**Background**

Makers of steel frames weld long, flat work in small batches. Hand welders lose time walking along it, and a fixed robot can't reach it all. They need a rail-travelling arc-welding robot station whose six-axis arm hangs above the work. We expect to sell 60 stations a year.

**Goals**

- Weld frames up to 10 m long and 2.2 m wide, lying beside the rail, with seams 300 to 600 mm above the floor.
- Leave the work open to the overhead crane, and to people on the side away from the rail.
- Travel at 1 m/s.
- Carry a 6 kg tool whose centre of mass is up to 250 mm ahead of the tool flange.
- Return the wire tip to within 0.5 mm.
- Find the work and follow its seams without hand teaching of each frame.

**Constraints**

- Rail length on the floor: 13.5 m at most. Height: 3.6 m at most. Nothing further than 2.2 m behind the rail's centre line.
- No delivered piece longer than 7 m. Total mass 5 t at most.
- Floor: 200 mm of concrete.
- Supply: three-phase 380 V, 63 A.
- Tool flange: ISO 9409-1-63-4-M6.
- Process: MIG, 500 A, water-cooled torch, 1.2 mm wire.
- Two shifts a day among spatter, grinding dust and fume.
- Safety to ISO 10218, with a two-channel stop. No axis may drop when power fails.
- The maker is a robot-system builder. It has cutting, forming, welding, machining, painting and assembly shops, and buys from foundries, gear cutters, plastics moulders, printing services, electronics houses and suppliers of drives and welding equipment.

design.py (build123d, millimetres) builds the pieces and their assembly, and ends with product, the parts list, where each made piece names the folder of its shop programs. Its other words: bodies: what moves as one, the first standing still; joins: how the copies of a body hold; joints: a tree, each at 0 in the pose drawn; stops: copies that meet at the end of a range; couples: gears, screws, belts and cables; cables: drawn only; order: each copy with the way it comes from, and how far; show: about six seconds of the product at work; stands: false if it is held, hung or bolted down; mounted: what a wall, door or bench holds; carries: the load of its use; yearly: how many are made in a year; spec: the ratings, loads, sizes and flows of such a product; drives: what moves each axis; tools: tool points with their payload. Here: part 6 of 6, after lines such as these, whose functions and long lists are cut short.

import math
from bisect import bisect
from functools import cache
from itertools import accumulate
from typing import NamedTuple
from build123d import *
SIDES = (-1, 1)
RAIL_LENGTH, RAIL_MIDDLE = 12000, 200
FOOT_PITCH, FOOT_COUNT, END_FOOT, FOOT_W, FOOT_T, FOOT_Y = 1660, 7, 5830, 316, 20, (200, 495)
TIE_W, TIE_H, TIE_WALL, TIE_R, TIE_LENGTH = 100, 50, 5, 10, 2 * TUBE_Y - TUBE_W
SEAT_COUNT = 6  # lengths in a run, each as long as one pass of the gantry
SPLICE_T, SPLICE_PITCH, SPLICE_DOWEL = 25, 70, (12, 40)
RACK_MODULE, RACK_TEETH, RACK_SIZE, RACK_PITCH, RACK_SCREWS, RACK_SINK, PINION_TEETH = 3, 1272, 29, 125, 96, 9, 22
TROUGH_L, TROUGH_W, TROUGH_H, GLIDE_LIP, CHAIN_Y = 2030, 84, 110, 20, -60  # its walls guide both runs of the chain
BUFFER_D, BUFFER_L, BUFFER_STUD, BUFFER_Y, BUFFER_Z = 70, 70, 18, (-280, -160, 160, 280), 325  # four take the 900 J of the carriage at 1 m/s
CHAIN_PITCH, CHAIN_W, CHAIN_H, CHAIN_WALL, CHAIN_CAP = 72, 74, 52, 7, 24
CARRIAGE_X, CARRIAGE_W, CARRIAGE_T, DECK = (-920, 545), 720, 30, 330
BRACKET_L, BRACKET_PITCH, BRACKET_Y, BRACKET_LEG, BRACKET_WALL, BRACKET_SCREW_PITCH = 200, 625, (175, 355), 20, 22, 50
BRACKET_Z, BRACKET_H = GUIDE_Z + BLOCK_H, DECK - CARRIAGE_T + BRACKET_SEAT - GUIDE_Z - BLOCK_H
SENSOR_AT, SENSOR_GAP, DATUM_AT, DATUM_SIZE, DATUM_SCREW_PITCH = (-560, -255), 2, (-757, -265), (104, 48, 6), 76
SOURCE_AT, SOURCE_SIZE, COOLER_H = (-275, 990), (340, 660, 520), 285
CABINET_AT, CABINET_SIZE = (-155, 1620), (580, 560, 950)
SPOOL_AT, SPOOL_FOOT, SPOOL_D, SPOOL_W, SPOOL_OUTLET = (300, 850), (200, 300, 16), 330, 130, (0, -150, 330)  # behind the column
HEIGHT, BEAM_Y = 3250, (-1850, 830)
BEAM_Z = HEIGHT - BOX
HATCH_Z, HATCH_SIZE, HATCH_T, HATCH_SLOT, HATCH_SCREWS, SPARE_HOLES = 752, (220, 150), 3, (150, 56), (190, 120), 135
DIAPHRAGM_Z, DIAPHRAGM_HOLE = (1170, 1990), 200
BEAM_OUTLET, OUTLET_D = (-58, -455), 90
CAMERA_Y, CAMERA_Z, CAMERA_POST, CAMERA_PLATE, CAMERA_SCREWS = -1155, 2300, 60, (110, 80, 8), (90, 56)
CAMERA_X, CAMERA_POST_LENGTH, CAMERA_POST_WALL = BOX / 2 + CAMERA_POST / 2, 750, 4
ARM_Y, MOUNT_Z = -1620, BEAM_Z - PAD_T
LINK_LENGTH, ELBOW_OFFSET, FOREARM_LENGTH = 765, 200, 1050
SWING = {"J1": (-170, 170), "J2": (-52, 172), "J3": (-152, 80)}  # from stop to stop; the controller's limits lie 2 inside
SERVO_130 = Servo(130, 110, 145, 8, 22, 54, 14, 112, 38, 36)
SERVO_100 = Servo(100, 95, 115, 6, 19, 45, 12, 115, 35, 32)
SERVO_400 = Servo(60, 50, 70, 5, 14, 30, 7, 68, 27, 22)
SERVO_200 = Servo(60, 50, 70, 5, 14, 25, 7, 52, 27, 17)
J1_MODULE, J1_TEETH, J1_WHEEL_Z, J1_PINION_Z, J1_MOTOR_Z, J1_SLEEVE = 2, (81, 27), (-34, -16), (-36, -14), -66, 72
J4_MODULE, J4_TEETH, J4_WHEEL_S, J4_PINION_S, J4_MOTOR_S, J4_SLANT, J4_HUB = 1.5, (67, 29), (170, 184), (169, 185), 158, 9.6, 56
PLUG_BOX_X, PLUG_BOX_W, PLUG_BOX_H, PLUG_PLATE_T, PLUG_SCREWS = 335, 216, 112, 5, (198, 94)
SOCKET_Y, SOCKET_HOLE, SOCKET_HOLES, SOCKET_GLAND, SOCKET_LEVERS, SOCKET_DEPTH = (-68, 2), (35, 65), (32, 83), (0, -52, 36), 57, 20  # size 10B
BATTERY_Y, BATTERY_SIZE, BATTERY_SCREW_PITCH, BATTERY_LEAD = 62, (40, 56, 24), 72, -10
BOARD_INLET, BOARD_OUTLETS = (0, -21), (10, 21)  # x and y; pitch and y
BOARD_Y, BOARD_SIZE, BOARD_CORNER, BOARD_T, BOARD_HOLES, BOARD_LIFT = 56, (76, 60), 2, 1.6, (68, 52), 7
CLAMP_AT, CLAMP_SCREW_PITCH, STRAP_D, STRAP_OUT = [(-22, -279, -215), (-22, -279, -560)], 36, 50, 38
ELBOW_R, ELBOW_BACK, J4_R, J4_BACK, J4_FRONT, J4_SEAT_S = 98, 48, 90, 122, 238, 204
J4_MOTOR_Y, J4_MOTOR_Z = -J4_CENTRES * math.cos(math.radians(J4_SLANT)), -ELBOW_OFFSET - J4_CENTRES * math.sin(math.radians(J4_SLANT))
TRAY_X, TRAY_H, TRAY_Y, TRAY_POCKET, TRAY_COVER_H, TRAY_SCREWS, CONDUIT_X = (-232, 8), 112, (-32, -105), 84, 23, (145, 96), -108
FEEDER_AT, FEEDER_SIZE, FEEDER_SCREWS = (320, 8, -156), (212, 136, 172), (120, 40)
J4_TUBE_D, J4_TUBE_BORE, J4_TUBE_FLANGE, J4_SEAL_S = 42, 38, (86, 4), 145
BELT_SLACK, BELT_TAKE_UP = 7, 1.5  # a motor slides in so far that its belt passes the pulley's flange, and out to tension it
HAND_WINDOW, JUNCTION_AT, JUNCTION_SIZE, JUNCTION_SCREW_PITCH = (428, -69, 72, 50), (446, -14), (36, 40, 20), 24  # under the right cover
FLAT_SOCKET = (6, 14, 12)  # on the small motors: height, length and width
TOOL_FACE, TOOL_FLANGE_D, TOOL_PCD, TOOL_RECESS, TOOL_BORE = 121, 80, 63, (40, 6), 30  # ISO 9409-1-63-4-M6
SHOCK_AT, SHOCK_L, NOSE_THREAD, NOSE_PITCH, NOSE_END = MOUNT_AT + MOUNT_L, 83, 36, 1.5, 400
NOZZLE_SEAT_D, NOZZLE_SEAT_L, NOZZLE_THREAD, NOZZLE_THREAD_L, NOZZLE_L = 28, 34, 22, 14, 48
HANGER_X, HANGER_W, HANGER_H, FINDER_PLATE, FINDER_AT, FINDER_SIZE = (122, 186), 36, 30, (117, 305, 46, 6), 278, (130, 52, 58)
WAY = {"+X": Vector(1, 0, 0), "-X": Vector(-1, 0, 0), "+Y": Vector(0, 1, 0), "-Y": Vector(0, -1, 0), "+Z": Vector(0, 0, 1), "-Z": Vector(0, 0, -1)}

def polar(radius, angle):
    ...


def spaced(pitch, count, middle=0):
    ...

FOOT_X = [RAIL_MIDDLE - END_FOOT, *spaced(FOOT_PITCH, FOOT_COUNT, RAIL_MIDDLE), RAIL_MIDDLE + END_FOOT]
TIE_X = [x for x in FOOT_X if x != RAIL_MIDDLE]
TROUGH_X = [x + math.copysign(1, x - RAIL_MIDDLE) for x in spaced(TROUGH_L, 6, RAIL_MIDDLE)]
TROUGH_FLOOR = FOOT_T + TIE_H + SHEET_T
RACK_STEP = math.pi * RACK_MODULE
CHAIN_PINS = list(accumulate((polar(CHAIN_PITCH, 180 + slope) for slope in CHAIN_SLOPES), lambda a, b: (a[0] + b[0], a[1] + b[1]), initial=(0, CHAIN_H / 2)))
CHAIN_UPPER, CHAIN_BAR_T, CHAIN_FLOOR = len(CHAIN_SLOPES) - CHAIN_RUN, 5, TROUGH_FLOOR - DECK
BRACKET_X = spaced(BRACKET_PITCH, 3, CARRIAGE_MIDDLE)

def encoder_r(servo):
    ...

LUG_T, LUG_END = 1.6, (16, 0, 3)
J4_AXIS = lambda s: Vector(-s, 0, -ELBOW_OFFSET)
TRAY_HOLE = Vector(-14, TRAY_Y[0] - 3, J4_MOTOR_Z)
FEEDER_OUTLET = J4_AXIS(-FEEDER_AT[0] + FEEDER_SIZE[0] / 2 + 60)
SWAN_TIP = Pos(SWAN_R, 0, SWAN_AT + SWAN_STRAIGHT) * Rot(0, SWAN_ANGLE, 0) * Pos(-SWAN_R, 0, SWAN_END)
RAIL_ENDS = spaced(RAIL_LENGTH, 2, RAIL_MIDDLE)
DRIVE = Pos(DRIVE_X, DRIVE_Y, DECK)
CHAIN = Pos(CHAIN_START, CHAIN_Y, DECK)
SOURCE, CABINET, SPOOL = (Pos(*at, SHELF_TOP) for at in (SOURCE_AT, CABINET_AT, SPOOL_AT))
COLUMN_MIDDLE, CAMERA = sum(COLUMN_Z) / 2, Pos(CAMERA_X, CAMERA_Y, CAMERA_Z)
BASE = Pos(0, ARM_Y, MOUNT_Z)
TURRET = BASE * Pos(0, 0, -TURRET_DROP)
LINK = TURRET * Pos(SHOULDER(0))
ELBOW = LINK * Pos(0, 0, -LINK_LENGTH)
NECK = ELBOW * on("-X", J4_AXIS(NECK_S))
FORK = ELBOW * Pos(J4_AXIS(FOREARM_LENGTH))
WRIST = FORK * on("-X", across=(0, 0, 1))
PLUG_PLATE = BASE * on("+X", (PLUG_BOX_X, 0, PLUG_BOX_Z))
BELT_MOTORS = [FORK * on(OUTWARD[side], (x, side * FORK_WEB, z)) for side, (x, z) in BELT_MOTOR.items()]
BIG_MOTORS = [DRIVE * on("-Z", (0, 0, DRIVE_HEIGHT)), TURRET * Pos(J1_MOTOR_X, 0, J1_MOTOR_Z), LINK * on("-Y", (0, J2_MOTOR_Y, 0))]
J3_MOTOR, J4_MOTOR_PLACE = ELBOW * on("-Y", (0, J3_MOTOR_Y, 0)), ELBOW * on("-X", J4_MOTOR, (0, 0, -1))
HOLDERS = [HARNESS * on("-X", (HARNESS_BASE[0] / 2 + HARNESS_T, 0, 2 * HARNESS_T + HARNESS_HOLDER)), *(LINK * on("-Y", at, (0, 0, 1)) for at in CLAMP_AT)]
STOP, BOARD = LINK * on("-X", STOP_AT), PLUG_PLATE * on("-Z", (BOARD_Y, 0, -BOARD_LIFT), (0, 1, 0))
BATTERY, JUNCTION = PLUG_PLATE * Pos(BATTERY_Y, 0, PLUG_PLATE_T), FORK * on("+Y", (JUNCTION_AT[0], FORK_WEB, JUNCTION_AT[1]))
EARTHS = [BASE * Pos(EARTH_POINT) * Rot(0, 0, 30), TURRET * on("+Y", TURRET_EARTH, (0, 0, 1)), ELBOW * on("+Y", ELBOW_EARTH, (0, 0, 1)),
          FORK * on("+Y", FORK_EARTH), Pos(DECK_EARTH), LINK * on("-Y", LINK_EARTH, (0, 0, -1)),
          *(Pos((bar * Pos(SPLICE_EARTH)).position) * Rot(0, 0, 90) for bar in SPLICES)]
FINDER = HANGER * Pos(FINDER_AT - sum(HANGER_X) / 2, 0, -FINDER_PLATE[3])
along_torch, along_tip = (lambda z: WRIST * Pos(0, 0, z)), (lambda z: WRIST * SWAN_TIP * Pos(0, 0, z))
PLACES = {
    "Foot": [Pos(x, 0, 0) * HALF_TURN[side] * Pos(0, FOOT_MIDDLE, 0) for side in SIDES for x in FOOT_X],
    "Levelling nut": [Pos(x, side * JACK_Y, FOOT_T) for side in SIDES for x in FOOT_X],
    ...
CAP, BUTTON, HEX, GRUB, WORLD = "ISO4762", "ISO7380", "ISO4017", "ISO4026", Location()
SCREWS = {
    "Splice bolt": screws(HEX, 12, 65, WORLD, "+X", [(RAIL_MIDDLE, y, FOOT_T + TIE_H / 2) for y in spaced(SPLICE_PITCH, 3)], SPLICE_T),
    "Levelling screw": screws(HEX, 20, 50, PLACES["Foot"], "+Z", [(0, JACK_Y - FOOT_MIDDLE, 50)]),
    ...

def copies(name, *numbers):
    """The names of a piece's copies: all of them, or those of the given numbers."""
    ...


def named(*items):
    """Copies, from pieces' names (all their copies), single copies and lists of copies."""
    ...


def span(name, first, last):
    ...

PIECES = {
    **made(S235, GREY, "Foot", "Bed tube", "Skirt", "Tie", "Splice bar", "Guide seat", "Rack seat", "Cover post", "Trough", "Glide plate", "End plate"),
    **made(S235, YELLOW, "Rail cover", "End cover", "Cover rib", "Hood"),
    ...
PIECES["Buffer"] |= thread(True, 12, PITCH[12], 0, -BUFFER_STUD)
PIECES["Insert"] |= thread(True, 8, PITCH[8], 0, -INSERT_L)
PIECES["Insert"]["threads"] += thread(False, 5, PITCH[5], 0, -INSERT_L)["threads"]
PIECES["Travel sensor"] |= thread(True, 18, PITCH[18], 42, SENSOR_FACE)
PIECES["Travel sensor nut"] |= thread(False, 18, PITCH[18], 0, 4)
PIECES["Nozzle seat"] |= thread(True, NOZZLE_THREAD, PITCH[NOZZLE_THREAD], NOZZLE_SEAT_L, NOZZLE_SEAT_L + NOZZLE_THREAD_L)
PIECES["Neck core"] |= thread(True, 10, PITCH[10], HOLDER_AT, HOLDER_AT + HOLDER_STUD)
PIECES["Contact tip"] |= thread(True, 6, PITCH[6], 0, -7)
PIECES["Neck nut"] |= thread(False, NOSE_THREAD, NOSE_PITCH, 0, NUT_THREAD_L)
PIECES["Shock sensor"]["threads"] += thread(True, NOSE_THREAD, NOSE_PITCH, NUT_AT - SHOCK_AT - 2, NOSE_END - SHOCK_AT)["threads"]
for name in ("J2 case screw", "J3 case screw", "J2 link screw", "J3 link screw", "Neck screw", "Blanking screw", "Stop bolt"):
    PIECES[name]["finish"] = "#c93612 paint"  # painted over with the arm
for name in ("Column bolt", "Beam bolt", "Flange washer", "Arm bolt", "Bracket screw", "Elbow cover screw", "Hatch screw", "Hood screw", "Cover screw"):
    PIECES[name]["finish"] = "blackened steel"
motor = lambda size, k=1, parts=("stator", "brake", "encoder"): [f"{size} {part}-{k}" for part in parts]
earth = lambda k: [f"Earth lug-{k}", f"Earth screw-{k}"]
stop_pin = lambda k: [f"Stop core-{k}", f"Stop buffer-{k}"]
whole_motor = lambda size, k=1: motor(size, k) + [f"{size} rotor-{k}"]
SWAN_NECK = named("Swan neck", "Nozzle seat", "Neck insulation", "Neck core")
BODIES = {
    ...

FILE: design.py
    "forearm": named("Forearm neck", "J4 flexspline", "J4 output plate", "J4 guard tube", "J4 output screw", "Wrist junction", "Junction screw",
                     "Neck screw", "Forearm fork", "Fork screw", "Left cover", "Right cover", "Side cover screw",
                     span("Motor plate", 1, 2), "Motor plate screw", motor("Wrist", 1), motor("Wrist", 2),
                     "Wrist motor screw", "J5 circular spline", "J6 circular spline", "Wrist case screw", earth(4), "J5 belt", "J6 belt"),
    "J4 input": named("J4 wave generator", "J4 wheel", "J4 inner ring"),
    "J4 rotor": named("J4 rotor", "J4 pinion", "Small set screw-1"),
    "wrist": named("Wrist body", "J5 flexspline-1", "Wrist output screw", "Ear outer ring", "J6 outer ring", "Wrist cap", "Wrist cap screw",
                   "J6 seal", "Bevel guard", "Bevel guard screw", "Bevel seal", "Wrist plug"),
    "J5 input": named("J5 wave generator-1", "Pulley-1", "Small set screw-2"),
    "J5 rotor": named("Wrist rotor-1", "Pulley-2", "Small set screw-3"),
    "J6 bevel": named("Side bevel", "Ear inner ring", "J6 flexspline-1", "Side bevel screw"),
    "J6 input": named("J6 wave generator-1", "Pulley-3", "Small set screw-4"),
    "J6 rotor": named("Wrist rotor-2", "Pulley-4", "Small set screw-5"),
    "torch": named("Tool flange", "Hollow bevel", "Bevel spacer", "Hollow bevel screw", "J6 inner ring", "Tool dowel", "Index pin", "Sensor ring", "Insulator",
                   "Insert", span("Washer", 3, 6),
                   "Tool screw", "Torch mount", "Mount screw", "Shock sensor", "Shock sensor screw", "Boot", "Neck nut",
                   SWAN_NECK, "Tip holder", "Contact tip", "Gas nozzle", "Finder hanger", "Hanger screw", "Finder plate", "Finder plate screw", "Seam finder",
                   "Finder screw"),
}


def joined(how, first, *others):
    return [[first, other, how] for other in named(*others)]


def bed_welds():
    """MAG fillet welds. Each half of the bed is one weldment, which is straightened and stress-relieved before its seats are milled."""
    feet, seats = len(FOOT_X), SEAT_COUNT // 2
    for side in (0, 1):
        for half, (first, last) in enumerate(((1, feet // 2 + 1), (feet // 2 + 2, feet))):
            k = 2 * side + half + 1
            yield from joined("weld", f"Bed tube-{k}", span("Foot", side * feet + first, side * feet + last), span("Tie", 4 * half + 1, 4 * half + 4), f"Skirt-{k}",
                              span("Guide seat", seats * (k - 1) + 1, seats * k), span("Cover post", 6 * k - 5, 6 * k), f"Splice bar-{half + 1}",
                              f"End plate-{half + 1}", span("Rack seat", seats * half + 1, seats * (half + 1)) * side)
    for k, middle in enumerate(2 * TROUGH_X, 1):
        yield from joined("weld", f"Trough-{k}", [f"Tie-{n}" for n, x in enumerate(TIE_X, 1) if abs(x - middle) < TROUGH_L / 2], [f"Trough-{k + 1}"] * (k % 3 > 0))
    for k in (1, 2):
        yield from joined("weld", f"Glide plate-{k}", copies("Trough", k + 3, k + 9))


COVERS = named("End cover-1", span("Rail cover", 1, 4), "End cover-2", span("Rail cover", 5, 10))
ribs = lambda cover: span("Cover rib", 2 * COVERS.index(cover) + 1, 2 * COVERS.index(cover) + 2)
WALLS = ("Column side-2", "Column face-2", "Column side-1", "Column face-1")

JOINS = [
    *bed_welds(), *joined("press", "Splice bar-1", "Splice dowel"), *(join for cover in COVERS for join in joined("weld", cover, ribs(cover))),
    *joined("weld", "Shelf-1", "Left shelf arm", "Right shelf arm"),
    *(join for face in copies("Column face") for join in joined("weld", face, "Column side", "Column flange")),
    *(join for wall in copies("Column side") for join in joined("weld", wall, "Column flange", copies("Diaphragm", 1, 2))),
    *(join for k in range(32) for join in joined("weld", f"Gusset-{k + 1}", WALLS[k // 4 % 4], f"Column flange-{k // 16 + 1}")),
    *(join for wall in copies("Beam side") for join in joined("weld", wall, "Beam floor", "Beam top", "Beam cap", "Diaphragm-3", "Beam flange", "Arm pad")),
    *(join for k in range(8) for join in joined("weld", f"Gusset-{k + 33}", f"Beam side-{2 - k // 4}", "Beam flange")),
    *joined("weld", "Beam floor-1", "Beam flange", "Arm pad"), *joined("weld", "Camera post-1", "Beam side-2", "Camera plate"),
    *joined("press", "Camera post-1", "Post cap"),
    *joined("press", "J1 sun gear-1", "J1 wheel", "J1 inner ring"), *joined("press", "J4 wave generator-1", "J4 wheel", "J4 inner ring"),
    *joined("press", "Turret-1", "J1 seal"), *joined("press", "Elbow housing-1", "J4 seal"),
    *joined("glue", "Turret-1", "J1 outer ring"), *joined("glue", "Elbow housing-1", "J4 outer ring"),  # slip fits, with medium bearing retaining compound
    *joined("press", "Wrist body-1", "J6 outer ring"), *joined("press", "Side bevel-1", "Ear inner ring"), *joined("press", "Bevel guard-1", "Bevel seal"),
    *joined("glue", "Wrist body-1", "Ear outer ring"),  # a slip fit, with bearing retaining compound
    *joined("press", "Tool flange-1", "Index pin-1"), *joined("press", "Torch mount-1", span("Index pin", 2, 3)),
    *joined("press", "Wrist cap-1", "J6 seal"), *joined("press", "Tool flange-1", "J6 inner ring", "Tool dowel"), *joined("press", "Base-1", "Base dowel"),
    *joined("press", "Plug plate-1", "Standoff"),
    *joined("snap", "Elbow cover-1", "Grommet"), *joined("snap", "Hatch-2", "Hatch trim"), *joined("snap", "Beam floor-1", "Outlet trim"),
]


def at(frame, x=0, y=0, z=0):
    return (frame * Pos(x, y, z)).position


def hinge(name, carrier, frame, way, reach=None, moves=None):
    return {"name": name, "type": "hinge", "on": carrier, "moves": moves or name, "at": at(frame), "axis": WAY[way], **({"range": reach} if reach else {})}


TRAVEL = [end - side * BUFFER_L - edge for side, end, edge in zip(SIDES, RAIL_ENDS, CARRIAGE_X)]
# The ranges are the arm's own; the controller's zones keep torch and elbow off column and beam.
JOINTS = [
    {"name": "rail", "type": "slide", "on": "bed", "moves": "carriage", "at": [0, 0, BRACKET_Z], "axis": WAY["+X"], "range": TRAVEL},
    hinge("J1", "carriage", BASE, "+Z", SWING["J1"], "turret"), hinge("J2", "turret", LINK, "+Y", SWING["J2"], "main link"),
    hinge("J3", "main link", ELBOW, "+Y", SWING["J3"], "elbow"),
    hinge("J4", "elbow", NECK, "-X", [-190, 190], "forearm"), hinge("J5", "forearm", FORK, "+Y", [-110, 130], "wrist"),
    hinge("J6", "wrist", FORK, "-X", [-190, 190], "torch"),
    hinge("rail pinion", "carriage", DRIVE, "+Z"), hinge("rail rotor", "carriage", DRIVE, "+Z"), hinge("J1 input", "turret", TURRET, "+Z"),
    hinge("J1 rotor", "turret", BIG_MOTORS[1], "+Z"),
    hinge("J2 rotor", "turret", LINK, "+Y"), hinge("J3 rotor", "elbow", ELBOW, "+Y"), hinge("J4 input", "elbow", NECK, "-X"),
    hinge("J4 rotor", "elbow", J4_MOTOR_PLACE, "-X"),
    hinge("J5 input", "forearm", FORK, "+Y"), hinge("J5 rotor", "forearm", BELT_MOTORS[0], "+Y"), hinge("J6 bevel", "wrist", FORK, "+Y"),
    hinge("J6 input", "forearm", FORK, "+Y"), hinge("J6 rotor", "forearm", BELT_MOTORS[1], "+Y"),
]


STOPS = [{"joint": joint, "at": end, "between": pair} for joint, ends, *pairs in (
    ("rail", TRAVEL, ["Carriage plate-1", "Buffer-1"], ["Carriage plate-1", "Buffer-5"]),
    ("J1", SWING["J1"], ["Stop buffer-1", "Base-1"], ["Stop buffer-1", "Base-1"]),
    ("J2", SWING["J2"], ["Main link-1", "Stop buffer-2"], ["Stop pad-1", "Stop buffer-2"]),
    ("J3", SWING["J3"], ["Stop buffer-5", "Stop buffer-3"], ["Stop buffer-5", "Stop buffer-4"])) for end, pair in zip(ends, pairs)]


def geared(follows, drive, ratio, follower, driver, **how):
    return {"follows": follows, "drive": drive, **({"ratio": ratio} if ratio else {}), "between": [follower, driver], **how}


COUPLES = [
    geared("rail pinion", "rail", 360 / (PINION_TEETH * RACK_STEP), "Rail pinion-1", "Rack-1"),
    geared("rail rotor", "rail pinion", 10, "Rail reducer input-1", "Rail reducer output-1", unit=True),
    geared("J1 input", "J1", 36.75, "J1 sun gear-1", "J1 carrier-1", unit=True),
    geared("J1 rotor", "J1 input", -J1_TEETH[0] / J1_TEETH[1], "J1 pinion-1", "J1 wheel-1"),
    geared("J2 rotor", "J2", 121, "J2 input gear-1", "J2 carrier-1", unit=True), geared("J3 rotor", "J3", -105, "J3 input gear-1", "J3 carrier-1", unit=True),
    geared("J4 input", "J4", -30, "J4 wave generator-1", "J4 flexspline-1", unit=True),
    geared("J4 rotor", "J4 input", -J4_TEETH[0] / J4_TEETH[1], "J4 pinion-1", "J4 wheel-1"),
    geared("J5 input", "J5", -80, "J5 wave generator-1", "J5 flexspline-1", unit=True),
    geared("J5 rotor", "J5 input", None, "Pulley-2", "Pulley-1", belt="J5 belt-1"),
    # The J6 input also turns with J5, which the controller takes out; a couple has one driver
    geared("J6 bevel", "J6", -1, "Side bevel-1", "Hollow bevel-1"), geared("J6 input", "J6 bevel", -50, "J6 wave generator-1", "J6 flexspline-1", unit=True),
    geared("J6 rotor", "J6 input", None, "Pulley-4", "Pulley-3", belt="J6 belt-1"),
]


def drive(joint, size, k, rated, peak, speed):
    return {"joint": joint, "by": [f"{size} stator-{k}", f"{size} rotor-{k}"], "rated": rated, "peak": peak, "speed": speed, "brake": True}


# Each rating is the lesser of the reducer's own and of motor x ratio x efficiency (planetary 0.95, cycloidal 0.8 to 0.85, strain wave 0.7)
# The arm's speeds are those at its motors' rated 3000 rpm
DRIVES = [drive("rail", "Large", 1, 2700, 8000, 1000), drive("J1", "Large", 2, 840, 2450, 163), drive("J2", "Large", 3, 980, 2900, 148),
          drive("J3", "J3", 1, 410, 1030, 171),
          drive("J4", "J4", 1, 54, 100, 259), drive("J5", "Wrist", 1, 29, 56, 225), drive("J6", "Wrist", 2, 20, 42, 360) | {"with": "J5"}]


def put(way, travel, *items):
    return {"put": named(*items), "from": WAY[way], "travel": travel}


def singly(way, travel, *items):
    return [put(way, travel, copy) for copy in named(*items)]


def tighten(*items, clear=25):
    """Screws and nuts go in along their own axes; those that look the same way share a step."""
    steps = {}
    for copy in named(*items):
        name, _, k = copy.rpartition("-")
        *size, places = SCREWS.get(name) or (0, PLACES[name])
        way = tuple(round(v, 4) + 0 for v in Plane(places[int(k) - 1]).z_dir)
        steps.setdefault((name, way, size[-1] + clear), []).append(copy)
    return [{"put": group, "from": way, "travel": travel} for (_, way, travel), group in steps.items()]


def one_by_one(name, clear):
    """Screws that stand round something, and so can't come in together."""
    return [step for copy in copies(name) for step in tighten(copy, clear=clear)]


def aside(name, way, travel, first, *steps):
    """A group that is built on the bench, from its first piece, and then brought in."""
    return [{"group": name, "steps": [{"put": named(first)}, *steps]}, {"put": [f"@{name}"], "from": WAY[way], "travel": travel}]


def earthed(k, way):
    return [put(way, 100, f"Earth lug-{k}"), *tighten(f"Earth screw-{k}")]


def wave(joint):
    return named(f"{joint} circular spline", f"{joint} flexspline", f"{joint} wave generator")


def wrist_drive(k, way):
    """The motor goes in at the slack end of its slots, takes its belt, and is drawn back and screwed fast."""
    return [put(way, 40, f"Pulley-{2 * k - 1}"), *tighten(f"Small set screw-{2 * k}", clear=8),
            aside(f"J{k + 4} motor", way, 0, whole_motor("Wrist", k), put(way, 40, f"Motor plate-{k}"), *tighten(span("Wrist motor screw", 4 * k - 3, 4 * k)),
                  put(way, 40, f"Pulley-{2 * k}"), *tighten(f"Small set screw-{2 * k + 1}"))[0],
            {"put": [f"@J{k + 4} motor"], "path": [WAY["-X"] * BELT_SLACK, WAY[way] * 150]}, {"put": [f"J{k + 4} belt-1"], "in_place": "wound"},
            *tighten(span("Motor plate screw", 4 * k - 3, 4 * k))]


def cover_steps(cover):
    name, _, k = cover.rpartition("-")
    cam = [put("+Z", 20, f"Limit cam-{k}"), *tighten(span("Cam screw", 2 * int(k) - 1, 2 * int(k)))] if name == "End cover" else []
    return aside(f"{name.lower()} {k}", "+Z", 170, cover, put("-Z", 80, ribs(cover)), *cam)


ROUND = ("+X", "+Y", "-X", "-Y")
UNDER_BLOCKS = [copy for copy, place in zip(copies("Guide screw"), SCREWS["Guide screw"][3]) if any(abs(place.position.X - x) < BRACKET_L / 2
                                                                                                    for x in BRACKET_X)]
NOZZLE_WAY = Plane(WRIST * SWAN_TIP).z_dir
ORDER = [
    {"put": named("Foot")}, *singly("+Z", 200, "Bed tube"), put("+Z", 200, "Tie"), *singly("+Z", 200, "Splice bar", "Guide seat", "Rack seat"),
    put("+Z", 250, "Cover post"), *singly("+Z", 250, "Skirt"),
    put("-X", 50, "End plate-1"), put("+X", 50, "End plate-2"), put("+X", 60, "Splice dowel"), *tighten("Splice bolt", "Splice nut"),
    *singly("+Z", 350, "Trough", "Glide plate"), *earthed(7, "+Z"), *earthed(8, "+Z"),
    *(put("+Z", 300, f"Guide-{k}", span("Guide block", 3 * k - 2, 3 * k)) for k in (1, 2)),
    *tighten([copy for copy in copies("Guide screw") if copy not in UNDER_BLOCKS]),
    *(step | {"aside": {copy: [BRACKET_PITCH / 2, 0, 0] for copy in copies("Guide block")}} for step in tighten(UNDER_BLOCKS)), put("+Z", 300, "Rack"),
    put("+Z", 30, "Levelling nut"), *tighten("Rack screw", "Levelling screw"),
    put("+Z", 250, "Hood"), *tighten("Hood screw"), put("+Z", 200, "Block bracket"), *tighten("Block screw"),
    *(step for cover in COVERS for step in cover_steps(cover)),
    {"put": named("Chain lower run"), "path": [[0, 0, 1], [-RAIL_LENGTH, 0, 0]]}, *tighten(span("Chain screw", 3, 4)),
    *tighten("Cover screw"), put("+X", 40, span("Buffer", 1, 4)), put("-X", 40, span("Buffer", 5, 8)),
    put("+Z", 100, "Carriage plate"), *tighten("Bracket screw"), put("+Z", 60, "Travel sensor", "Travel sensor nut"), *earthed(5, "+Z"),
    *aside("rail drive", "+Z", 260, named("Rail reducer flange", "Rail reducer ring", "Rail reducer adapter", "Rail reducer output", "Rail reducer input"),
           put("-Z", 50, "Rail pinion"), put("-Z", 20, "Pinion washer"),
           *tighten("Pinion screw"), put("-Z", 120, "Pinion guard"), *tighten("Pinion guard screw")),
    put("+Z", 40, "Jack block"), *tighten("Jack block screw", "Jack screw", "Drive screw"),
    put("+Z", 80, whole_motor("Large")), *tighten(span("Large motor screw", 1, 4)), *tighten("Large set screw-1", clear=60),
    put("+Z", 40, "Datum plate"), put("+Z", 420, "Energy chain", "Chain cap"), *tighten("Datum screw", span("Chain screw", 1, 2)),
    *aside("column", "+Z", 100, "Column side-1", put("-Y", 50, "Column face-1"), put("+Y", 450, copies("Diaphragm", 1, 2)), put("+X", 50, "Column side-2"),
           put("+Y", 50, "Column face-2"),
           put("-Z", 50, "Column flange-1"), put("+Z", 50, "Column flange-2"),
           *(put(way, 120, span("Gusset", 4 * k + 1, 4 * k + 4), span("Gusset", 4 * k + 17, 4 * k + 20)) for k, way in enumerate(ROUND))),
    *singly("+Z", 20, span("Flange washer", 1, 16)), *one_by_one("Column bolt", 330),
    *aside("beam", "+Z", 900, "Beam floor", put("-X", 50, "Beam side-1"), put("+X", 50, "Beam side-2"), put("+Z", 450, "Diaphragm-3", "Beam cap"),
           put("+Z", 50, "Beam top"), put("-Z", 50, "Beam flange", "Arm pad"),
           put("+X", 120, span("Gusset", 33, 36), "Camera post"), put("-X", 120, span("Gusset", 37, 40)), put("-Z", 30, "Camera plate")),
    *singly("-Z", 20, span("Flange washer", 17, 32)), *one_by_one("Beam bolt", 330), put("-Z", 30, "Outlet trim"), put("-Y", 30, "Hatch-1"),
    put("+Y", 30, "Hatch-2"), put("+Y", 20, "Hatch trim"), *tighten("Hatch screw"), put("+Z", 30, "Post cap"), put("-Z", 40, "Camera"),
    *tighten("Camera screw"),
    *aside("shelf", "+Z", 40, "Shelf", put("-Z", 60, "Left shelf arm", "Right shelf arm")), *tighten("Shelf bolt", clear=110),
    put("+Z", 60, "Cabinet", "Cabinet grille", "Cabinet filter"), put("+Z", 60, "Power source", "Source panel", "Outlet panel", "Coolant tank"),
    put("+Z", 60, "Wire spool"), *tighten("Equipment screw"),
    # The arm is built and greased standing on its base, and then turned over; here it hangs from the start
    # J1 to J4 and the mitre gears are filled through their plugs.
    # Wheel and bearing are pressed onto the J1 sun gear and the J4 wave generator on the bench, with an anvil on the shaft's far end.
    *aside("arm", "-Z", 60, "Turret", put("+Z", 40, stop_pin(1)), put("-Y", 40, stop_pin(2)), *tighten(span("Stop bolt", 1, 2)),
           put("+Z", 80, "J1 seal"),
           *aside("J1 reducer", "+Z", 80, named("J1 case", "J1 carrier", "J1 sun gear", "J1 O-ring"), put("-Z", 60, "J1 wheel"),
                  put("-Z", 30, "J1 inner ring", "J1 outer ring")), *tighten("J1 case screw"),
           *aside("J1 motor", "-Z", 80, whole_motor("Large", 2), put("+Z", 50, "J1 pinion"), *tighten("Large set screw-2")),
           *tighten(span("Large motor screw", 5, 8)),
           put("+Z", 90, "Base"), *tighten("Base screw"), put("+Z", 230, "Cable tube"), put("+Z", 40, "Base dowel"), *tighten("Tube screw"), *earthed(1, "+Z"),
           *aside("plug plate", "+X", 60, "Plug plate", put("+X", 30, "Standoff"), put("-X", 30, "Brake board"), put("+X", 40, "Socket", "Battery box"),
                  *tighten("Board screw", "Socket screw")), *tighten("Plug plate screw"),
           put("-Y", 90, "J2 case", "J2 carrier", "J2 input gear", "J2 O-ring"), *tighten("J2 case screw"), *earthed(2, "+Y"),
           put("+Y", 150, whole_motor("Large", 3)), *tighten(span("Large motor screw", 9, 12), "J2 input screw"),
           put("-Y", 40, "Harness bracket"), *tighten("Harness screw", "Blanking screw", span("Grease plug", 1, 4)),
           put("-X", 30, "Hose holder-1", "Hose strap-1"), *tighten("Holder bolt", "Holder nut"),
           *aside("main link", "-Y", 60, "Main link", put("-X", 30, "Stop pad"), put("-X", 20, span("Washer", 1, 2)),
                  *(put("-Y", 30, f"Hose holder-{k}", f"Hose strap-{k}") for k in (2, 3)), put("+Y", 40, stop_pin(3)), put("+Y", 40, stop_pin(4)),
                  *tighten("Stop screw", "Holder screw", "Hub plug", span("Stop bolt", 3, 4))),
           put("-Y", 130, "J2 load ring"), *tighten("J2 link screw"), *earthed(6, "-Y"),
           *aside("elbow", "+Y", 60, "Elbow housing", put("-Y", 80, "J3 case", "J3 carrier", "J3 input gear", "J3 O-ring"),
                  put("-Y", 40, stop_pin(5)), *tighten("J3 case screw", "Stop bolt-5", span("Grease plug", 5, 8)), *earthed(3, "+Y"),
                  put("+Y", 150, whole_motor("J3")), *tighten("J3 motor screw", "J3 input screw"), put("-X", 120, "J4 seal"),
                  *aside("J4 reducer", "-X", 120, named("J4 circular spline", "J4 flexspline", "J4 wave generator"), put("+X", 60, "J4 wheel"),
                         put("+X", 30, "J4 inner ring", "J4 outer ring")),
                  *tighten("J4 case screw"), put("-X", 40, "J4 output plate"), put("-X", 140, "J4 guard tube"), *tighten("J4 output screw"),
                  *aside("J4 motor", "+X", 210, whole_motor("J4"), put("-X", 40, "J4 pinion"), *tighten("Small set screw-1")), *tighten("J4 motor screw"),
                  *aside("elbow cover", "-Y", 40, "Elbow cover", put("-Y", 20, "Grommet")), *tighten("Elbow cover screw")),
           put("-Y", 130, "J3 load ring"), *tighten("J3 link screw"),
           *aside("forearm", "-X", 40, "Forearm fork", put("+X", 30, "Forearm neck"), *tighten("Fork screw"),
                  *aside("wrist", "-X", 130, "Wrist body",
                         *aside("tool flange", "-X", 110, "Tool flange", *aside("wrist cap", "+X", 90, "Wrist cap", put("-X", 20, "J6 seal")),
                                put("+X", 80, "J6 inner ring", "J6 outer ring"), put("+X", 30, "Index pin-1"), put("+X", 30, "Bevel spacer"),
                                put("+X", 80, "Hollow bevel"), *tighten("Hollow bevel screw"), put("-X", 30, "Tool dowel")),
                         *tighten("Wrist cap screw", "Wrist plug")),
                  put("-Y", 70, wave("J5")), *tighten(span("Wrist case screw", 1, 6)), *tighten("Wrist output screw", clear=6),
                  *aside("J6 reducer", "+Y", 90, wave("J6"),
                         *aside("side bevel", "-Y", 30, "Side bevel", put("+Y", 30, "Ear inner ring", "Ear outer ring")), *tighten("Side bevel screw")),
                  *tighten(span("Wrist case screw", 7, 12)),
                  *aside("bevel guard", "+X", 90, "Bevel guard", put("-X", 30, "Bevel seal")), *tighten("Bevel guard screw"),
                  *wrist_drive(1, "-Y"), *wrist_drive(2, "+Y"), put("+Y", 40, "Wrist junction"), *tighten("Junction screw"), *earthed(4, "+Y"),
                  put("-Y", 30, "Left cover"), put("+Y", 30, "Right cover"),
                  *tighten("Side cover screw")),
           *one_by_one("Neck screw", 100)),
    *one_by_one("Arm bolt", 60),
    *aside("feeder", "+X", 60, "Feeder bracket", put("-Y", 130, "Wire feeder"), *tighten("Feeder screw")), *tighten("Feeder bracket screw"),
    put("-X", 40, "Sensor ring"), *aside("insulator", "-X", 30, "Insulator", put("-X", 20, "Insert")), put("-X", 20, span("Washer", 3, 6)), *tighten("Tool screw"),
    *aside("torch mount", "-X", 30, "Torch mount", put("+X", 20, "Index pin-2"), put("-X", 20, "Index pin-3")),
    *tighten("Mount screw"), put("-X", 40, "Shock sensor", "Boot"), *tighten("Shock sensor screw"),
    *aside("swan neck", "-X", 50, SWAN_NECK, {"put": named("Neck nut"), "along": "Swan neck-1"}),
    *({"put": named(name), "from": NOZZLE_WAY, "travel": 70} for name in ("Tip holder", "Contact tip", "Gas nozzle")),
    put("-Z", 30, "Finder hanger"), *tighten("Hanger screw"),
    *aside("seam finder", "-Z", 30, "Finder plate", put("-Z", 30, "Seam finder"), *tighten("Finder screw")), *tighten("Finder plate screw"),
]


def along(carrier, frame, *points):
    return [(carrier, at(frame, *point)) for point in points]


def plug(carrier, frame, point, way, stub=30):
    """The last stretch of a cable, straight into its socket."""
    return along(carrier, frame, Vector(point) + WAY[way] * stub, point)


def headings(way):
    steps = [(b - a).normalized() for (_, a), (_, b) in zip(way, way[1:])]
    return [(a + b).normalized() for a, b in zip(steps[:1] + steps, steps + steps[-1:])]


def beside(way, radius, angle):
    """The way of one strand of a loom."""
    side, (u, v), strand = Vector(0.1, 0.1, 1), polar(radius, angle), []
    for (carrier, point), heading in zip(way, headings(way)):
        side = (side - heading * side.dot(heading)).normalized()
        strand.append((carrier, point + side * u + heading.cross(side) * v))
    return strand


def cable(d, finish, *ways):
    way = [station for part in ways for station in part]
    return {"d": d, "finish": finish, "through": [[carrier, point, heading] for (carrier, point), heading in zip(way, headings(way))]}


riding = lambda *points: along("carriage", WORLD, *points)
RUBBER, RED, WATER = "black rubber", "#c8283c plastic", "#2a6fa8 plastic"
SOURCE_FRONT, CABINET_FRONT = -SOURCE_SIZE[1] / 2, -CABINET_SIZE[1] / 2
from_source = lambda x, z, out=0: plug("carriage", SOURCE, (x, SOURCE_FRONT - out, z), "-Y", 50)[::-1]
from_cabinet = lambda x, z: plug("carriage", CABINET, (x, CABINET_FRONT, z), "-Y", 60)[::-1]
from_socket = lambda k, y: plug("carriage", PLUG_PLATE, (SOCKET_Y[k], y, PLUG_PLATE_T - SOCKET_DEPTH), "-Z", 25)[::-1]
from_board = lambda x, y: plug("carriage", BOARD, (x, y, BOARD_T + 1), "+Z", 25)[::-1]
IN_CHAIN = [*along("bed", WORLD, *((x, CHAIN_Y, TROUGH_FLOOR + CHAIN_H / 2) for x in (RAIL_ENDS[1] + 200, RAIL_MIDDLE + 600, RAIL_MIDDLE - 100))),
            *along("carriage", CHAIN, *((x, 0, z) for x, z in CHAIN_PINS[CHAIN_UPPER + 1:CHAIN_UPPER - 10:-1] + CHAIN_PINS[CHAIN_UPPER - 10::-2]))]
OVER_DECK = riding((-745, -10, 385), (-655, 115, 405), (-520, 240, 465), (-350, 380, 500))
UP_COLUMN = riding((0, 450, 700), (0, 300, 750), (0, 195, HATCH_Z), (0, 70, 800), (0, 0, 950), *((0, 0, z) for z in DIAPHRAGM_Z), (0, 0, 2800), (0, -50, 2950),
                   (-20, -200, 3010), (-50, -370, 2980), (*BEAM_OUTLET, BEAM_Z + 5),
                   (-50, -520, 2770), (-20, -800, 2660), (0, -1090, 2585))
SLACK_LOOP = riding((195, -1245, 2470), (355, -1450, 2340), (390, -1555, 2295), (390, -1660, 2415))
STRAPS = [at(holder, z=STRAP_OUT) for holder in HOLDERS]
DOWN_ARM = [*riding((335, -1740, 2545)),
            *along("turret", WORLD, (215, -1820, 2640), (95, -1860, 2700), STRAPS[0] + Vector(0, 0, 30), STRAPS[0] - Vector(0, 0, 30), (-30, -1895, 2510)),
            *along("main link", WORLD, (-150, -1940, 2330), STRAPS[1] + Vector(0, 0, 20), STRAPS[2], (-155, -1935, 1650)),
            *along("elbow", WORLD, (-113, -1885, 1500), (-88, -1830, 1398), (-110, -1775, 1325), (-175, -1725, 1295), (-215, -1680, 1315))]
FEEDER = ELBOW * Pos(FEEDER_AT)
BASE_SOCKETS = [plug("carriage", socket, SOCKET_GLAND, "-Y", 70) for socket in PLACES["Socket"]]
INTO_TURRET = along("carriage", BASE, (215, -15, -44), (130, 0, -36), (52, 0, -32), (4, 0, -72), (0, 0, -130)) + along("turret", TURRET, (0, 0, -70))
INTO_LINK = along("turret", TURRET, (8, -20, -128), (10, -95, -150), (-25, -190, -165)) + along("main link", LINK, (60, -268, 0), (8, -262, -70),
                                                                                                (0, -215, -135), (0, -208, -200))
OUT_OF_LINK = [*along("main link", LINK, (0, -218, -560), (0, -208, -625), (-8, -250, -700)),
               *along("elbow", ELBOW, (-10, -268, -30), (-12, -240, -130), (-40, -195, -195), (-92, -165, J4_MOTOR_Z), (CONDUIT_X, -126, J4_MOTOR_Z))]


def through_j4(place):
    """A lead's way through the guard tube, under the torch cable."""
    y, z = polar(J4_TUBE_BORE / 2 - 3, 20 * place - 150)
    return [*along("elbow", ELBOW, *((x, y, z - ELBOW_OFFSET) for x in (-50, 12 - J4_BACK))),
            *along("forearm", ELBOW, *((x, y, z - ELBOW_OFFSET) for x in (-260, -470))),
            *along("forearm", FORK, (520, y, z - 3), (476, 10 + y / 2, -48))]


def motor_ends(carrier, frame, servo):
    """Where power, brake and encoder leads end on a motor."""
    back = -servo.flange_t - servo.stator_l
    levels = back + 22, back - servo.brake_l / 2, back - servo.brake_l - servo.encoder_l / 2
    if servo.frame > 60:
        return [plug(carrier, frame, (x, 0, z), "+X") for x, z in zip((servo.frame / 2 + 22, servo.frame / 2 + 22, encoder_r(servo) + 16), levels)]
    return [plug(carrier, frame, ((servo.frame + FLAT_SOCKET[0]) / 2, FLAT_SOCKET[1] / 2, z), "+Y", 14) for z in levels]


def wrist_leads(axis, lead, end):
    """The harness's end at the junction, and the motor's own lead from there; J6's passes under the J5 motor."""
    x, y, face = 11 * (lead - 1), end[0][1].Y - ARM_Y, JUNCTION_SIZE[1] / 2
    harness = along("forearm", JUNCTION, (x + 4, 64, -30), (x, 52, -4), (x - 5, face + 13, 8 + 4 * axis), (x - 5, face, 8 + 4 * axis))
    own = plug("forearm", JUNCTION, (x, face - 3, JUNCTION_SIZE[2] / 2 + 9 * (axis - 0.5)), "+Y", 16)[::-1] + along("forearm", JUNCTION, (x, 56, -4))
    in_belly = [((448, (y + 30) / 2, -88), (425, y, -101), (390, y, -98.5), (366, y, -91)), ((452, (y + 30) / 2, -52), (442, y, -33))]
    return harness, own + along("forearm", FORK, *in_belly[axis])


STRANDS = [*range(6), 18, *range(7, 18), 19, 20, 6, 21]  # places in the loom, from its middle out: the motors' leads, then four earth leads


def inner_way(axis, k, lead):
    """The way of strand k from the base to a motor; the axes count from J6 down."""
    lay, fan = lambda *ways: beside(sum(ways, []), 2.8 * math.sqrt(k + 0.5), 137.5 * k), J4_MOTOR_Z + 5 * (k % 6 - 2.5)
    tray = along("elbow", ELBOW, (-75, -112, fan), (-15, -100, fan), (12, -60, (fan + J4_MOTOR_Z) / 2))
    to_tray = lay(INTO_TURRET, INTO_LINK, OUT_OF_LINK)
    to_fork = to_tray + tray + along("elbow", ELBOW, TRAY_HOLE + Vector(0, 0, fan - J4_MOTOR_Z) * 0.8) + through_j4(k % 7)
    return [to_fork, to_fork, to_tray + along("elbow", ELBOW, (-104 + 28 * lead, -114, J4_MOTOR_Z - 22)),
            to_tray + tray + along("elbow", ELBOW, TRAY_HOLE + Vector(0, 0, 8)) + lay(along("elbow", ELBOW, (22, 25, -165), (80, 85, -115), (135, 102, -45))),
            lay(INTO_TURRET, along("turret", TURRET, (8, 20, -128), (10, 80, -185), (0, 112, -245))),
            lay(INTO_TURRET, along("turret", TURRET, (8, -20, -128), (25, -95, -180), (130, -120, -205), (235, -75, -210)))][axis]


def arm_cables():
    """Power from the first socket, brakes from the board and encoders from the second socket, to each of the arm's motors."""
    axes = [("forearm", BELT_MOTORS[1], SERVO_200), ("forearm", BELT_MOTORS[0], SERVO_200), ("elbow", J4_MOTOR_PLACE, SERVO_400),
            ("elbow", J3_MOTOR, SERVO_100), ("turret", BIG_MOTORS[2], SERVO_130), ("turret", BIG_MOTORS[1], SERVO_130)]
    for axis, (carrier, frame, servo) in enumerate(axes):
        starts = from_socket(0, 2 * axis - 5), from_board(spaced(BOARD_OUTLETS[0], len(axes))[-1 - axis], BOARD_OUTLETS[1]), from_socket(1, 2 * axis - 5)
        for lead, (start, end, finish) in enumerate(zip(starts, motor_ends(carrier, frame, servo), (RUBBER, RED, RUBBER))):
            d, way = ((5, 3, 4), (8, 4, 5))[servo.frame > 60][lead], inner_way(axis, STRANDS[3 * axis + lead], lead)
            if carrier == "forearm":
                harness, own = wrist_leads(axis, lead, end)
                yield from (cable(d, finish, start, way, harness), cable(d, finish, own, end))
            else:
                yield cable(d, finish, start, way, end)


def earth_leads():
    """From the mains to both halves of the bed, from the cabinet to the carriage, and from the first socket to base, turret, link, elbow and forearm."""
    green = "green and yellow plastic"
    yield cable(6, green, from_cabinet(245, 50), riding((110, 1100, 460), (150, 560, 450)), along("carriage", EARTHS[4], (62, 40, 44), (42, 0, 10), LUG_END))
    yield cable(4, green, from_socket(0, 18), along("carriage", BASE, (190, -40, -30), (120, -36, -34)),
                along("carriage", EARTHS[0], (40, 0, 24), (26, 0, 7), LUG_END))
    ends = [along("turret", EARTHS[1], (24, 0, 92), (24, 0, 20), LUG_END), along("elbow", EARTHS[2], (24, 4, 104), (24, 0, 20), LUG_END),
            along("forearm", FORK, (446, 36, -62), (432, 60, -50)) + along("forearm", EARTHS[3], (28, 4, 8), LUG_END)]
    for axis, k, end in zip((4, 3, 1), STRANDS[-4:], ends):
        yield cable(3, green, from_socket(0, 21 + axis), inner_way(axis, k, 0), end)
    yield cable(3, green, from_socket(0, 27), beside(INTO_TURRET + INTO_LINK[:4], 2.8 * math.sqrt(STRANDS[-1] + 0.5), 0),
                along("main link", EARTHS[5], (40, 0, 100), (36, 0, 24), (26, 0, 6), LUG_END))
    beside_trough = [(x, 40, FOOT_T + TIE_H + 4) for x in (RAIL_ENDS[1] + 200, RAIL_MIDDLE + 150)]
    yield cable(7, green, along("bed", WORLD, *beside_trough), plug("bed", EARTHS[7], LUG_END, "+X", 20))
    yield cable(7, green, plug("bed", EARTHS[7], LUG_END, "+X", 30)[::-1], along("bed", EARTHS[7], (70, SPLICE_T / 2, 4)), plug("bed", EARTHS[6], LUG_END, "+X", 30))


TORCH_WAY = [*along("elbow", ELBOW, FEEDER_OUTLET, J4_AXIS(-40), J4_AXIS(J4_BACK - 12)), *along("forearm", ELBOW, J4_AXIS(260), (-470, 0, -197)),
             *along("forearm", FORK, (520, 0, 5), (460, 0, 8), (390, 0, 42), (290, 0, 74), (180, 0, 78), (85, 0, 42), (15, 0, 4)),
             *along("wrist", WRIST, (0, 0, 40)), *along("torch", WRIST, (0, 0, TOOL_FACE), (0, 0, SHOCK_AT + 20))]
FEEDER_FRONT = -FEEDER_SIZE[0] / 2
to_feeder = lambda angle, y, z: beside(UP_COLUMN + SLACK_LOOP + DOWN_ARM, 17, angle) + plug("elbow", FEEDER, (FEEDER_FRONT, y, z), "-X", 70)
CABLES = [
    # Along the trough to the chain's fixed end, and through the chain: mains, welding return (120 mm2), shielding gas and the stop circuit
    cable(20, RUBBER, beside(IN_CHAIN + OVER_DECK, 18, -90), riding((-60, 560, 470), (-50, 1100, 470)), from_cabinet(110, 50)[::-1]),
    cable(21, RED, beside(IN_CHAIN + OVER_DECK, 18, 90), riding((-345, 480, 620)), from_source(-100, COOLER_H + 42, 16)[::-1]),
    cable(10, WATER, beside(IN_CHAIN + OVER_DECK, 6, 0), from_source(110, 60)[::-1]),
    cable(8, RUBBER, beside(IN_CHAIN + OVER_DECK, 5, 180), riding((-60, 560, 490), (-50, 1100, 495)), from_cabinet(110, 80)[::-1]),
    # On the carriage: the source's mains and control, the rail motor and the travel sensor
    cable(16, RUBBER, from_cabinet(200, 120), riding((10, 1220, 555)), plug("carriage", SOURCE, (SOURCE_SIZE[0] / 2, 150, 120), "+X", 40)),
    cable(8, RUBBER, from_cabinet(200, 330), riding((10, 1220, 765)), plug("carriage", SOURCE, (SOURCE_SIZE[0] / 2, 150, 330), "+X", 40)),
    *(cable(d, RUBBER, from_cabinet(150 + 18 * k, 50),
            beside(riding((0, 1100, 470), (-10, 600, 470), (-250, 370, 540), (-365, 180, 580), (-385, 70, 585)), 9, 120 * k), end)
      for k, (d, end) in enumerate(zip((10, 5, 7), motor_ends("carriage", BIG_MOTORS[0], SERVO_130)))),
    cable(4, RUBBER, from_cabinet(215, 50),
          riding((50, 1100, 450), (20, 580, 450), (-300, 330, 450), (-400, 240, 458), (-462, 165, 448), (-476, 45, 385), (-482, -85, 348), (-520, -200, 400)),
          plug("carriage", Pos(*SENSOR_AT, DECK), (0, 0, 62), "+Z", 16)),
    # Up the column and along the beam: camera and the arm's two sockets; then the feeder's current, gas, control, water out and back, and wire
    cable(8, RUBBER, from_cabinet(150, 220), beside(UP_COLUMN[:-1], 30, 235), riding((110, -1020, 2560), (CAMERA_X, CAMERA_Y + 60, 2520)),
          plug("carriage", CAMERA, (120, 0, 0), "+Z", 60)),
    *(cable(d, RUBBER, from_cabinet(x, 220), beside(UP_COLUMN + SLACK_LOOP, 29, angle), end)
      for d, x, angle, end in zip((16, 12), (180, 210), (90, 270), BASE_SOCKETS)),
    cable(21, RED, from_source(100, COOLER_H + 42, 16), UP_COLUMN, SLACK_LOOP, DOWN_ARM, plug("elbow", FEEDER, (FEEDER_FRONT - 84, -40, -135), "-X", 20)),
    cable(10, RUBBER, from_source(50, COOLER_H + 42), to_feeder(120, -20, -90)), cable(12, RUBBER, from_source(15, COOLER_H + 42), to_feeder(240, 5, -140)),
    cable(10, WATER, from_source(110, 200), to_feeder(180, -45, -95)), cable(10, RED, from_source(110, 160), to_feeder(60, 30, -125)),
    cable(10, "#8a5a9a plastic", plug("carriage", SPOOL, SPOOL_OUTLET, "-Y", 50)[::-1], riding((160, 560, 730)), to_feeder(300, 5, -105)),
    # Inside the arm, with a conduit across J2 and J3
    *(cable(2, finish, along("carriage", BATTERY, (BATTERY_LEAD, y, -PLUG_PLATE_T), (BATTERY_LEAD - 10, y, -8), (-38, y, -9), (-42, y - 14, -30)),
            from_socket(1, y - 18)[::-1]) for y, finish in zip(spaced(3, 2), (RED, RUBBER))),
    cable(7, RED, from_socket(1, 18), from_board(*BOARD_INLET)[::-1]), *earth_leads(), *arm_cables(), cable(30, RUBBER, INTO_LINK[1:]),
    cable(30, RUBBER, OUT_OF_LINK),
    # The torch cable (current, wire, gas and water) and the lead of collision switch and seam finder, in one guard hose
    cable(22, RUBBER, beside(TORCH_WAY, 2, -90)), cable(36, RUBBER, TORCH_WAY[6:11]),
    cable(4, RUBBER, from_cabinet(240, 220), to_feeder(0, 30, -80)[:-1], beside(TORCH_WAY[1:], 11.2, 90)),
    *(cable(5, finish, plug("torch", FINDER, (-FINDER_SIZE[0] / 2 - 34, side * 12, -24), "-X", 20)[::-1],
            along("torch", WRIST, (-118, side * 30, 122), (-78, side * 62, 142), (-20, side * 64, 174)),
            along("torch", WRIST, (0, side * 40, 180), (0, side * 24, 182), (0, side * 20, SHOCK_AT - 14)))
      for side, finish in zip(SIDES, (RUBBER, RED))),
]

WELD = {"J1": 60, "J2": 22, "J3": -42, "J4": 0, "J5": -72, "J6": 0}

product = {
    "name": "Seven-axis rail welding station with an inverted arm",
    "yearly": 60,

    "pieces": PIECES,
    "bodies": BODIES,
    "joins": JOINS,
    "joints": JOINTS,
    "stops": STOPS,
    "couples": COUPLES,
    "drives": DRIVES,
    "tools": [{"on": "Tool flange-1", "at": at(WRIST, z=TOOL_FACE), "payload_kg": 6}],
    # Supply: 380 V 3 ph 63 A to the cabinet, whose breakers feed the source (380 V 40 A), seven servo amplifiers and a 24 V 20 A rail.
    # Amplifiers 1 to 4 (540 V link, 25 A peak) drive rail, J1, J2 and J3; 5 to 7 (325 V link behind a transformer, 8 A peak) drive J4, J5 and J6:
    # the rail's directly, the arm's through the first socket, and the wrist's through the junction in the forearm as well.
    # Each motor's power cable has an earth core; both halves of the bed, carriage, base, turret, main link, elbow and forearm also have an earth lead
    # with a screw of its own.
    # Each absolute encoder has its amplifier's 5 V 0.2 A input, the arm's through the second socket. The rail's backup cell is in the cabinet;
    # the arm's are in the box on its base, which feeds the encoders' battery cores behind that socket.
    # 24 V: brakes 4.3 A, camera 2 A, wire feeder 4 A (8 A as it starts), seam finder 0.5 A, contactor, relays and sensors 1.2 A: 12 A, and 16 A at most.
    # Each brake has its own relay and hold-to-run release button in the cabinet: the rail's (0.9 A) directly, the arm's six (3.4 A in all) each by its own
    # return core through the second socket; the stop circuit also opens their common plus. On the brake board each has a fuse and a 37 V clamp,
    # which lets it close in 30 ms.
    # Stop circuit, two channels: the buttons on pendant and fence (through the chain), the travel sensor and the collision switch;
    # it ends the arc, brakes the motors and sets the brakes, and drops the amplifiers' contactor 0.3 s later.
    # Welding: 500 A at 39 V from the source by 120 mm2 cable through feeder, torch cable and the swan neck's core to the tip; the return runs through
    # the chain to the work. Jacket, nut and nozzle are insulated from the core, and the whole torch from the arm.
    # Gas (20 l/min) goes through the feeder's valve and the neck to the tip holder's four holes; water (1.5 l/min) out to the neck and back.
    "cables": CABLES,
    "order": ORDER,
    "stands": False,
    "mounted": named("Foot"),
    "carries": [{"on": ["Arm pad-1"], "newtons": 2940}],
    "show": [{"move": {"rail": 600, **WELD}, "seconds": 2}, {"move": {"rail": 1500}, "seconds": 2, "steady": True},
             {"move": {"J1": 100, "J2": 10, "J3": -25, "J4": 50, "J5": -60, "J6": -190}, "seconds": 1.5},
             {"move": {"J1": 75, "J2": 25, "J3": -45, "J4": -35, "J5": -70, "J6": 40}, "seconds": 1.5},
             {"move": {name: 0 for name in ("rail", *WELD)}, "seconds": 2}],
    "spec": {"grams": 4000000, "size": [RAIL_LENGTH, None, HEIGHT], "volts": 380,  # the mass is an estimate
             "mates": [["Tool flange-1", f"PCD {TOOL_PCD}"]],
             "flows": [{"of": "argon", "bar": 0.5, "in": at(along_torch(SHOCK_AT + 10)), "out": at(along_tip(NOZZLE_SEAT_L + NOZZLE_L - 12), y=6.5), "bore": 2}]},
}
